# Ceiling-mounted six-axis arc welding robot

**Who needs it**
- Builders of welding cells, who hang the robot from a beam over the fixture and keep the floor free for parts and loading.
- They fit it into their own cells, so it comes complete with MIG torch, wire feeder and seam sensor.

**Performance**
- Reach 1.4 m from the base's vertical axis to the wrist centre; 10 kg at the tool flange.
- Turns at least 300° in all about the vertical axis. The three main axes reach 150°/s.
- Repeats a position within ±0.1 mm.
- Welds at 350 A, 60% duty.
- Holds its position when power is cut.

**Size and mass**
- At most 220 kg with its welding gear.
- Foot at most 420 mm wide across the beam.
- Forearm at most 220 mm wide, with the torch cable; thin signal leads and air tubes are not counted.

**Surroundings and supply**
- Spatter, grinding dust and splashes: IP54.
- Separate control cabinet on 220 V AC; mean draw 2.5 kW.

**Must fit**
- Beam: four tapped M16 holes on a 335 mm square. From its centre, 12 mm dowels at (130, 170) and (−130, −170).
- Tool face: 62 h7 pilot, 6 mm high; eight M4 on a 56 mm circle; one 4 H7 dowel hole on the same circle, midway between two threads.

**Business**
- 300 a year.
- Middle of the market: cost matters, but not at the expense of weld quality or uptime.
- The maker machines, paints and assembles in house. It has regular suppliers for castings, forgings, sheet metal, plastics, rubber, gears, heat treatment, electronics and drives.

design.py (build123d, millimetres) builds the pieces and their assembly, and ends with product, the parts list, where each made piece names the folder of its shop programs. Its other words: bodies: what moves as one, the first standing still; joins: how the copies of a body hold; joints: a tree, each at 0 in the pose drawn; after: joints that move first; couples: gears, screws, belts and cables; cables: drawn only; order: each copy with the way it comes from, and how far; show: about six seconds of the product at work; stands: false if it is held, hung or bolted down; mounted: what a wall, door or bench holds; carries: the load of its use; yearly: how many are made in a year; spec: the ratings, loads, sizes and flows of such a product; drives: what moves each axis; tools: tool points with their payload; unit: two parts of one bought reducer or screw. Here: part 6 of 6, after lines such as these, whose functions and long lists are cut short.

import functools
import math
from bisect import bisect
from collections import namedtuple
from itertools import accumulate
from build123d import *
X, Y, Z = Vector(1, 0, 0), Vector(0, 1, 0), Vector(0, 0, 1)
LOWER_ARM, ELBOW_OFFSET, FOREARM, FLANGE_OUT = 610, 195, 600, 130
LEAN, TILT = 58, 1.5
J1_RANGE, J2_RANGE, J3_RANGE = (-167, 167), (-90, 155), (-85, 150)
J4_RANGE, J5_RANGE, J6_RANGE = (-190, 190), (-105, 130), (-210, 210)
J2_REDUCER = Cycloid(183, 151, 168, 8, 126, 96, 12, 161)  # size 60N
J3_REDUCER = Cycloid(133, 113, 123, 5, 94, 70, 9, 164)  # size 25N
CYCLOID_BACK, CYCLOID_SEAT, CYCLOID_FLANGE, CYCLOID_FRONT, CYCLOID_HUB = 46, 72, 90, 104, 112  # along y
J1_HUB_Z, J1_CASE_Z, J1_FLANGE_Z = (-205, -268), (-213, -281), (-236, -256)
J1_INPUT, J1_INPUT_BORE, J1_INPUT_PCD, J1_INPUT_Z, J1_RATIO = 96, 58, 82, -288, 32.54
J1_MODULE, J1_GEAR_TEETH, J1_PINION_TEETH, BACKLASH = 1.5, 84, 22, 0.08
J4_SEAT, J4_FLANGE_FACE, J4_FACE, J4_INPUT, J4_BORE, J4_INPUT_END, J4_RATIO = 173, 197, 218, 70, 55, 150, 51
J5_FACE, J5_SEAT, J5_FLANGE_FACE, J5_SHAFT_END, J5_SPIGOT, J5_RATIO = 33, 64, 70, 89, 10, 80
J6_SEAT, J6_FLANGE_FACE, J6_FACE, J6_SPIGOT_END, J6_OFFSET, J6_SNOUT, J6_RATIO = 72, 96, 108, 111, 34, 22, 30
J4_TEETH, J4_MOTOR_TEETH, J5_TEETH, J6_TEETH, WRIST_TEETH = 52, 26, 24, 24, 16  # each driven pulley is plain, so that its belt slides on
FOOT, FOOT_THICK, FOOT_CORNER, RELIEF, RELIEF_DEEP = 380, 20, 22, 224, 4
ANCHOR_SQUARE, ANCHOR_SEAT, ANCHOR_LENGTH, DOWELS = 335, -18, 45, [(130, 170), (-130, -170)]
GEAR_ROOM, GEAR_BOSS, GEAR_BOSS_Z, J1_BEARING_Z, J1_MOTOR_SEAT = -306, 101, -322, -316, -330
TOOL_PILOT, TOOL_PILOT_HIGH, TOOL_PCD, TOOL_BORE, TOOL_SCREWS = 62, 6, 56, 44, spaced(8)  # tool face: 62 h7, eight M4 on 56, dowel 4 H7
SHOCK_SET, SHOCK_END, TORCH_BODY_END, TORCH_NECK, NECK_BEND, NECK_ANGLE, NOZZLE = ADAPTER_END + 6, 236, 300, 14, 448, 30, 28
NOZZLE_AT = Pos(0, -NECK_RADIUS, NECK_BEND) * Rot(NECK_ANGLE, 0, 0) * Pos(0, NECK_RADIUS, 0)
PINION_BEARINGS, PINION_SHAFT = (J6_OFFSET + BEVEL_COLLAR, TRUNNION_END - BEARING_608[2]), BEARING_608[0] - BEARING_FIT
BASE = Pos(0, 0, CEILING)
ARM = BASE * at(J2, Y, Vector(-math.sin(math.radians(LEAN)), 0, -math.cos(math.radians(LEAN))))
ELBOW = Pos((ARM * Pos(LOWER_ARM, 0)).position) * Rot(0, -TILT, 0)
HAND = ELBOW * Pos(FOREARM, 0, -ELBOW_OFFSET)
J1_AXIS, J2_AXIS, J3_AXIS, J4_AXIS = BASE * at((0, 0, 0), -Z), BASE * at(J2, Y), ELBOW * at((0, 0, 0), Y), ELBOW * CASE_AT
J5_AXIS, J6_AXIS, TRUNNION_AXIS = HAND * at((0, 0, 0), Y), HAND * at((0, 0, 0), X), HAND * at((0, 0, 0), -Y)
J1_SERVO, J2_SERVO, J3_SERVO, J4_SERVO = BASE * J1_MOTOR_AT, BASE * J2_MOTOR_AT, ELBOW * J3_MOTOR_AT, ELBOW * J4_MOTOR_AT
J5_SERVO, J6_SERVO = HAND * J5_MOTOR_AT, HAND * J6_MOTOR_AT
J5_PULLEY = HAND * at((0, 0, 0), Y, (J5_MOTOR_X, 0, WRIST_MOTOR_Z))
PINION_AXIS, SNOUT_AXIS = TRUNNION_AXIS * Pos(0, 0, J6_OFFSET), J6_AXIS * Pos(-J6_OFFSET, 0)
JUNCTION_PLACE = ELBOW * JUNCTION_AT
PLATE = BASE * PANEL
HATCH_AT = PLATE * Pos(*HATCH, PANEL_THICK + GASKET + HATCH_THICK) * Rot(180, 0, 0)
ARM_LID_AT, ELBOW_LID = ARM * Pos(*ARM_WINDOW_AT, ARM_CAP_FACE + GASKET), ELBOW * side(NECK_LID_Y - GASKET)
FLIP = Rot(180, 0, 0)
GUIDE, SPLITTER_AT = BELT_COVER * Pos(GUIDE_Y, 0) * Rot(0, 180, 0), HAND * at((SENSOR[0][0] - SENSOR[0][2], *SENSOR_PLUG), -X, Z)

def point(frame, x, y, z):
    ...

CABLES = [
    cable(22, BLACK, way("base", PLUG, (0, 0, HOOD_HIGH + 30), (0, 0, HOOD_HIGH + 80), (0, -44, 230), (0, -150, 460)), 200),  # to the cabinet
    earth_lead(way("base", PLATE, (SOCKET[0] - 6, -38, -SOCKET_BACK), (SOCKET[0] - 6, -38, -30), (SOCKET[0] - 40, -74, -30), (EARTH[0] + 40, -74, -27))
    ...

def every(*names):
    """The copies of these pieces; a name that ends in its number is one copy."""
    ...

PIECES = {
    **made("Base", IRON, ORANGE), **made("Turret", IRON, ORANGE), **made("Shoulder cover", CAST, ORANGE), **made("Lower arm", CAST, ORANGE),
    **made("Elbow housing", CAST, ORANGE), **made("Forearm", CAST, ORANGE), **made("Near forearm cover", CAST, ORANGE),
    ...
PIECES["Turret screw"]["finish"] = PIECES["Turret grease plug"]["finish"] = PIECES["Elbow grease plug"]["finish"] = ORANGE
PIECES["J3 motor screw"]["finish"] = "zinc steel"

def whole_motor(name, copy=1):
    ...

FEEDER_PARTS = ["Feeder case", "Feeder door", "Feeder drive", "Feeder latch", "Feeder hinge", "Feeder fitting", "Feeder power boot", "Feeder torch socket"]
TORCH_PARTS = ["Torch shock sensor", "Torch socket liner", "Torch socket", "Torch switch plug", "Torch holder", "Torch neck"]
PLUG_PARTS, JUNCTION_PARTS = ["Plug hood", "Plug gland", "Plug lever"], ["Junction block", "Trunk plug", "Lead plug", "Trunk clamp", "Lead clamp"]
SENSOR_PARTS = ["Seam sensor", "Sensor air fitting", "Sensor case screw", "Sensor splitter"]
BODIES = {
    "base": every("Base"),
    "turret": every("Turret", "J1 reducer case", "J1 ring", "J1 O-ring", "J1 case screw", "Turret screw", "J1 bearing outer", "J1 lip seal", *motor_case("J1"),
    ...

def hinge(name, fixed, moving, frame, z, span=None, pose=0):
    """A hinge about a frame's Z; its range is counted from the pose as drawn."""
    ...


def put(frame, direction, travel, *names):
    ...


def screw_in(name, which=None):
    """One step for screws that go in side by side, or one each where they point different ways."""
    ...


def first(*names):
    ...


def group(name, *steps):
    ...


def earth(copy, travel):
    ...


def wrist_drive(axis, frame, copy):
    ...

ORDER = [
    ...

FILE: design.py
    group("J4 motor", first(*whole_motor("J4")), put(J4_SERVO, Z, 35, "J4 motor plate"), *screw_in("J4 motor screw"), put(J4_SERVO, X, 10, "J4 key"),
        put(J4_SERVO, Z, 25, "J4 motor pulley"), *screw_in("J4 motor set screw")),
    group("elbow", first("Elbow housing"), *screw_in("Buffer", (3, 4)), *earth(5, 60), *earth(6, 60), put(J3_AXIS, Z, 120, "@J3 reducer"),
        *screw_in("J3 case screw"),
          put(J3_SERVO, -Z, 180, "@J3 motor"), *screw_in("J3 motor screw"), put(J3_AXIS, Z, 110, "J3 input screw"), *screw_in("Elbow grease plug"),
          put(J4_AXIS, Z, 215, "@J4 reducer"), put(J4_AXIS, Z, 60, "J4 case screw"), put(J4_AXIS, Z, 180, "@J4 motor"), *screw_in("J4 plate screw"),
          {"put": every("J4 belt"), "in_place": "wound"}, put(J4_AXIS, -Z, 20, "J4 V-ring"),
          put(JUNCTION_PLACE, Z, 90, "Junction block", *every("Lead plug")[:4]), put(JUNCTION_PLACE, Z, 100, "Junction screw"),
          put(JUNCTION_PLACE, Z, 20, "Trunk plug"), put(JUNCTION_PLACE, Y, 20, *every("Lead plug")[4:]), put(JUNCTION_PLACE, Z, 60, "Lead clamp"),
          *screw_in("Relief screw", (2,)), put(JUNCTION_PLACE, Z, 60, "Trunk clamp"), *screw_in("Relief screw", (1,))),
    put(ARM, -Z, 300, "@elbow"), put(ARM, Z, 70, "J3 hub ring"), put(ARM, Z, 100, "J3 hub screw"), *earth(4, 70), put(ARM, Z, 80, "Arm grease plug"),
    put(J4_AXIS, Z, 30, "Forearm"), put(J4_AXIS, Z, 470, "Root screw"), put(HAND, Z, 110, "Lead gland"), *earth(7, 110), put(HAND, Z, 110, "Earth clip"),
    put(J6_AXIS, Z, 120, "Wrist housing"),
    group("J5 reducer", first("J5 reducer case", "J5 reducer output", "J5 reducer input"), put(J5_PULLEY, X, 10, "Pulley key-3"),
        put(J5_AXIS, Z, 25, "J5 pulley"), *screw_in("J5 pulley set screw")),
    put(J5_AXIS, Z, 60, "@J5 reducer"), *screw_in("J5 case screw"), put(TRUNNION_AXIS, Z, 140, "J5 output screw"),
    put(TRUNNION_AXIS, Z, 80, "Sealing cap"),
    put(TRUNNION_AXIS, Z, 35, "J5 bearing inner", "J5 bearing outer"),
    group("pinion", first("Pinion shaft"), put(TRUNNION_AXIS, -Z, 20, "Bevel shim-1"), put(TRUNNION_AXIS, X, 10, "Bevel key-1"),
        put(TRUNNION_AXIS, -Z, 20, "Bevel pinion"), *screw_in("Bevel pinion set screw")),
    group("trunnion", first("Trunnion"), put(TRUNNION_AXIS, -Z, 20, "Pinion bearing inner-1", "Pinion bearing outer-1"),
        put(TRUNNION_AXIS, Z, 10, "Pinion bearing inner-2", "Pinion bearing outer-2"),
          put(TRUNNION_AXIS, -Z, 60, "@pinion"), put(TRUNNION_AXIS, X, 10, "Pulley key-4"), put(TRUNNION_AXIS, Z, 25, "J6 pulley"),
          *screw_in("J6 pulley set screw"), put(TRUNNION_AXIS, -Z, 20, "Trunnion O-ring")),
    put(TRUNNION_AXIS, Z, 70, "@trunnion"), *screw_in("Trunnion screw"),
    group("J6 reducer", first("J6 reducer case", "J6 reducer output", "J6 reducer input"), put(J6_AXIS, -Z, 70, "J6 O-ring"),
        put(J6_AXIS, -Z, 20, "Bevel shim-2"), put(J6_AXIS, X, 10, "Bevel key-2"), put(J6_AXIS, -Z, 20, "Bevel wheel"), *screw_in("Bevel wheel set screw")),
    put(J6_AXIS, Z, 105, "@J6 reducer"), put(J6_AXIS, Z, 50, "J6 case screw"), *screw_in("Wrist grease plug"), put(J6_AXIS, Z, 20, "Tool flange"),
    *screw_in("Flange screw"),
    group("wrist ring", first("Wrist ring"), put(J6_AXIS, -Z, 12, "J6 lip seal")), put(J6_AXIS, Z, 30, "@wrist ring"), *screw_in("Wrist ring screw"),
    *wrist_drive("J5", J5_SERVO, 1), *wrist_drive("J6", J6_SERVO, 2),
    put(J5_AXIS, Z, 15, "Forearm gasket-1"), put(J5_AXIS, Z, 15, "Far forearm cover"), *screw_in("Far cover screw"),
    put(J5_AXIS, -Z, 15, "Forearm gasket-2"), put(J5_AXIS, -Z, 15, "Near forearm cover"), *screw_in("Near cover screw"),
    put(HAND, -Z, 10, "Forearm lid gasket"), put(HAND, -Z, 10, "Forearm lid"), *screw_in("Forearm lid screw"), put(HAND, Z, 100, "Cable clip"),
    put(HAND, Z, 100, "Cable clip screw"),
    group("elbow lid", first("Elbow lid"), *screw_in("Grommet")),
    put(ELBOW_LID, Z, 20, "Elbow gasket"), put(ELBOW_LID, Z, 20, "@elbow lid"), *screw_in("Elbow lid screw"),
    group("belt cover", first("Belt cover"), put(GUIDE, Z, 10, "Lead guide"), *screw_in("Guide screw")),
    put(J4_AXIS, -Z, 20, "Belt gasket"), put(J4_AXIS, -Z, 20, "@belt cover"), *screw_in("Belt cover screw"),
    put(ARM, Z, 10, "Cap gasket", "Arm gasket"), put(ARM, Z, 10, "Arm cap"), *screw_in("Arm cap screw"), *screw_in("Harness bush"),
    group("arm lid", first("Arm lid"), put(ARM, -Z, 10, "Harness clip-1"), *screw_in("Arm clip screw")), put(ARM, Z, 60, "@arm lid"),
    *screw_in("Arm lid screw"),
    put(J2_AXIS, -Z, 240, "Shoulder cover"), put(J2_AXIS, -Z, 200, "Cover screw"),
    group("battery", first("Battery lid"), put(HATCH_AT, -Z, 10, "Standoff"), put(HATCH_AT, Z, 10, "Battery board"), put(HATCH_AT, Z, 10, "Board header"),
        *screw_in("Board screw"),
          put(HATCH_AT, Z, 10, "Pack holder", "Battery pack"), *screw_in("Pack screw")),
    group("panel", first("Connector plate"), put(PLATE, Z, 25, "Main socket", *PLUG_PARTS), *screw_in("Socket screw"), put(PLATE, Z, 20, "Welding socket"),
        put(PLATE, -Z, 20, "Welding socket nut"),
          put(PLATE, Z, 20, "Gas fitting", "Tube fitting"), put(PLATE, -Z, 20, "Gas fitting nut", "Tube fitting nut"),
          put(PLATE, -Z, 20, "Earth lug-1"), put(PLATE, -Z, 20, "Earth washer-1"),
          *screw_in("Earth screw")),
    put(BASE, Z, 30, "Foot gasket"), put(BASE, Z, 30, "Foot lid"), *screw_in("Foot lid screw"), put(PLATE, Z, 10, "Connector gasket"),
    put(PLATE, Z, 30, "@panel"), *screw_in("Plate screw"), put(PLATE, Z, 10, "Battery gasket"), put(PLATE, Z, 30, "@battery"), *screw_in("Battery lid screw"),
    # The finished arm is hung on its beam, and then gets its welding gear
    *({"put": [f"{name}-{k}" for k in pair], "path": [[0, 0, -ANCHOR_LENGTH - 10], [0, out * FOOT, 0]]} for name in ("Anchor washer", "Anchor bolt") for pair,
        out in (((1, 2), -1), ((3, 4), 1))),
    put(ELBOW, -X, 100, "Feeder bracket"), *screw_in("Bracket screw"), put(ELBOW, -Z, 30, "Harness clip-2"), *screw_in("Bracket clip screw"),
    group("feeder", first(*FEEDER_PARTS), put(ELBOW, Z, 12, "Insulator"), put(ELBOW, -Z, 12, "Feeder clip")), put(ELBOW, -Z, 200, "@feeder"),
    *screw_in("Feeder screw"),
    group("torch cable", first("Power pin", "Power pin boot", "Torch plug", "Contact pin"), put(J4_AXIS, -Z, 10, "Power pin O-ring"),
        put(J6_AXIS, Z, 10, "Contact pin O-ring")),
    put(J4_AXIS, Z, FOREARM + FLANGE_OUT + 30, "@torch cable"), put(ELBOW, -Z, 120, "Power pin set screw"), put(ELBOW, -Z, 120, "Screw cap-1"),
    put(J6_AXIS, Z, 120, "Insulating flange"), put(J6_AXIS, Z, 20, "Tool dowel"), put(J6_AXIS, Z, 120, "Torch adapter"),
    put(J6_AXIS, Z, 20, "Screw sleeve"), put(J6_AXIS, Z, 20, "Adapter washer"), *screw_in("Adapter screw"),
    put(J6_AXIS, Z, 100, *TORCH_PARTS), *screw_in("Torch set screw"), put(HAND, Y, 24, "Contact screw"), put(HAND, Y, 12, "Screw cap-2", "Screw cap-3"),
    put(HAND, -Y, 30, "Sensor clamp"), put(HAND, Y, 30, "Clamp cap"),
    *screw_in("Clamp screw"), put(HAND, -Y, 20, *SENSOR_PARTS), *screw_in("Sensor screw"),
]

J1_GEARING = J1_GEAR_TEETH / J1_PINION_TEETH
CYCLOID_YIELD, WAVE_YIELD, GEAR_YIELD, OVERLOAD = 0.88, 0.7, 0.8, 3
J4_DRAG = 0.45  # N m at the motor, for the seals and bearings of the large-bore unit


def drive(joint, motor, copy, torque, ratio, share, limits, speed, **more):
    """The motor's rated torque and its overload through the gearing, but no more than the reducer's own two limits."""
    rated, peak = (min(round(k * torque * ratio * share), limit) for k, limit in zip((1, OVERLOAD), limits))
    return {"joint": joint, "by": [f"{motor} motor stator-{copy}", f"{motor} motor rotor-{copy}"], "rated": rated, "peak": peak,
        "speed": speed, "brake": True, **more}


def reach(pose, seconds, **more):
    return {"move": {f"J{k}": angle for k, angle in enumerate(pose, 1)}, "seconds": seconds, **more}


product = {
    "name": "Ceiling-mounted six-axis welding robot, 1.4 m, 10 kg",
    "yearly": 300,
    "pieces": PIECES,
    "bodies": BODIES,
    "joins": [
        *([a + "-1", b + "-1", "press"] for a, b in [
            ("J1 sleeve", "Base"), ("J1 bearing inner", "J1 gear"), ("J1 lip seal", "Turret"), ("J4 bearing inner", "J4 shaft"),
            ("J5 bearing outer", "Forearm"), ("J6 lip seal", "Wrist ring"), ("Sealing cap", "Wrist housing"),
            ("J4 sleeve", "J4 reducer output"), ("J4 V-ring", "J4 sleeve")]),
        *([bush, "J1 sleeve-1", "press"] for bush in every("Dust bush")),
        *([cap, host, "press"] for cap, host in zip(every("Screw cap"), every("Feeder torch socket", "Torch shock sensor", "Torch shock sensor"))),
        *([ring, "Trunnion-1", "press"] for ring in every("Pinion bearing outer")),
        *([standoff, "Battery lid-1", "press"] for standoff in every("Standoff")),
        *([header, "Battery board-1", "solder"] for header in every("Board header")),
        *([bush, host, "snap"] for bush, host in zip(every("Turret bush", "Harness bush", "Grommet"), every("Turret", "Arm cap", "Elbow lid", "Elbow lid"))),
    ],
    # J2, J3 and J5 reach the ends of their ranges only with the arm unfolded; the controller keeps it off its own base
    "joints": [
        hinge("J1", "base", "turret", J1_AXIS, -J1_FLANGE_Z[0], J1_RANGE),
        hinge("J2", "turret", "lower arm", J2_AXIS * FLIP, -CYCLOID_FLANGE, J2_RANGE, -LEAN) | {"after": {"J3": 110}},
        hinge("J3", "lower arm", "elbow", J3_AXIS, CYCLOID_FLANGE, J3_RANGE, -LEAN - TILT) | {"after": {"J2": 130}},
        hinge("J4", "elbow", "forearm", J4_AXIS, J4_FLANGE_FACE - 8, J4_RANGE),
        hinge("J5", "forearm", "wrist", J5_AXIS, J5_SEAT - 10, J5_RANGE) | {"after": {"J3": 60}},
        hinge("J6", "wrist", "flange", J6_AXIS, J6_FLANGE_FACE - 4, J6_RANGE),
        hinge("J1 input", "turret", "J1 input", J1_AXIS, 5 - GEAR_ROOM),
        hinge("J1 rotor", "turret", "J1 rotor", J1_SERVO, -5),
        hinge("J2 rotor", "turret", "J2 rotor", J2_SERVO, -5),
        hinge("J3 rotor", "elbow", "J3 rotor", J3_SERVO, -5),
        hinge("J4 input", "elbow", "J4 input", J4_AXIS, J4_SEAT),
        hinge("J4 rotor", "elbow", "J4 rotor", J4_SERVO * FLIP, 5),
        hinge("J5 input", "forearm", "J5 input", J5_AXIS, J5_SEAT + 2),
        hinge("J5 rotor", "forearm", "J5 rotor", J5_SERVO, -3),
        hinge("J6 input", "wrist", "J6 input", SNOUT_AXIS, J6_SEAT - 20),
        hinge("J6 pinion", "wrist", "J6 pinion", TRUNNION_AXIS, PINION_BEARINGS[1]),
        hinge("J6 rotor", "forearm", "J6 rotor", J6_SERVO, -3),
    ],
    "couples": [
        {"follows": "J1 input", "drive": "J1", "ratio": J1_RATIO, "between": ["J1 reducer input-1", "J1 reducer hub-1"], "unit": True},
        {"follows": "J1 rotor", "drive": "J1 input", "ratio": J1_GEARING, "between": ["J1 pinion-1", "J1 gear-1"]},
        {"follows": "J2 rotor", "drive": "J2", "ratio": -J2_REDUCER.ratio, "between": ["J2 reducer input-1", "J2 reducer hub-1"], "unit": True},
        {"follows": "J3 rotor", "drive": "J3", "ratio": -J3_REDUCER.ratio, "between": ["J3 reducer input-1", "J3 reducer hub-1"], "unit": True},
        {"follows": "J4 input", "drive": "J4", "ratio": J4_RATIO, "between": ["J4 reducer input-1", "J4 reducer output-1"], "unit": True},
        {"follows": "J4 rotor", "drive": "J4 input", "between": ["J4 motor pulley-1", "J4 pulley-1"], "belt": "J4 belt-1"},
        {"follows": "J5 input", "drive": "J5", "ratio": -J5_RATIO, "between": ["J5 reducer input-1", "J5 reducer output-1"], "unit": True},
        {"follows": "J5 rotor", "drive": "J5 input", "between": ["Wrist pulley-1", "J5 pulley-1"], "belt": "J5 belt-1"},
        {"follows": "J6 input", "drive": "J6", "ratio": J6_RATIO, "between": ["J6 reducer input-1", "J6 reducer output-1"], "unit": True},
        {"follows": "J6 pinion", "drive": "J6 input", "ratio": -1, "between": ["Bevel pinion-1", "Bevel wheel-1"]},
        {"follows": "J6 rotor", "drive": "J6 pinion", "between": ["Wrist pulley-2", "J6 pulley-1"], "belt": "J6 belt-1"},
    ],
    "drives": [
        drive("J1", "J1", 1, 2.39, J1_RATIO * J1_GEARING, GEAR_YIELD, (490, 1225), 169),
        drive("J2", "J2", 1, 4.77, J2_REDUCER.ratio, CYCLOID_YIELD, (600, 1500), 169),
        drive("J3", "J3", 1, 2.39, J3_REDUCER.ratio, CYCLOID_YIELD, (245, 610), 169),
        drive("J4", "J4", 1, 1.27 - J4_DRAG, J4_RATIO * J4_TEETH / J4_MOTOR_TEETH, WAVE_YIELD, (76, 216), 301),
        drive("J5", "Wrist", 1, 0.32, J5_RATIO * J5_TEETH / WRIST_TEETH, WAVE_YIELD, (29, 56), 220),
        drive("J6", "Wrist", 2, 0.32, J6_RATIO * J6_TEETH / WRIST_TEETH, GEAR_YIELD, (11, 27), 743, **{"with": "J5"}),
    ],
    "tools": [{"on": "Tool flange-1", "at": list(point(HAND, FLANGE_OUT, 0, 0)), "payload_kg": 10}],
    "cables": CABLES,
    "order": ORDER,
    "show": [
        reach((-40, -16, -17, -47, 50, 57), 1.1),
        *(reach(pose, 0.5, steady=True) for pose in [(-23, -21, -17, -36, 35, 43), (0, -23, -17, 0, 25, 0), (23, -21, -17, 36, 35, -43),
            (40, -16, -17, 47, 50, -57)]),
        reach((140, -30, -16, 0, 18, 0), 1.1),
        reach((140, -12, -17, 0, 36, 0), 1, steady=True),
        reach((0, 0, 0, 0, 0, 0), 1.4),
    ],
    "stands": False,
    "mounted": every("Base", "Anchor bolt"),
    "carries": [{"on": ["Tool flange-1"], "newtons": 100}],
    "spec": {
        "grams": 179000,
        "volts": 220, "watts": 2500,  # the mean draw; the six motors never give their full power together
        "ip": 54,  # base, arm, elbow and wrist are sealed; the shoulder cover is only a guard over motors and plugs that are sealed themselves
        "mates": [["Tool flange-1", f"PCD {TOOL_PCD}"], ["Base-1", f"holes {ANCHOR_SQUARE}"]],
        "flows": [{"of": "argon", "bar": 1, "in": list(point(J6_AXIS, 0, 0, J6_SPIGOT_END + 3)), "out": list(point(J6_AXIS * NOZZLE_AT, 4.3, 0, NOZZLE - 3)),
            "bore": 2}],  # from the torch cable through its coupling to the nozzle
        "loads": [{"on": "Feeder bracket-1", "newtons": 100, "way": [0, 0, -1]}],
    },
}
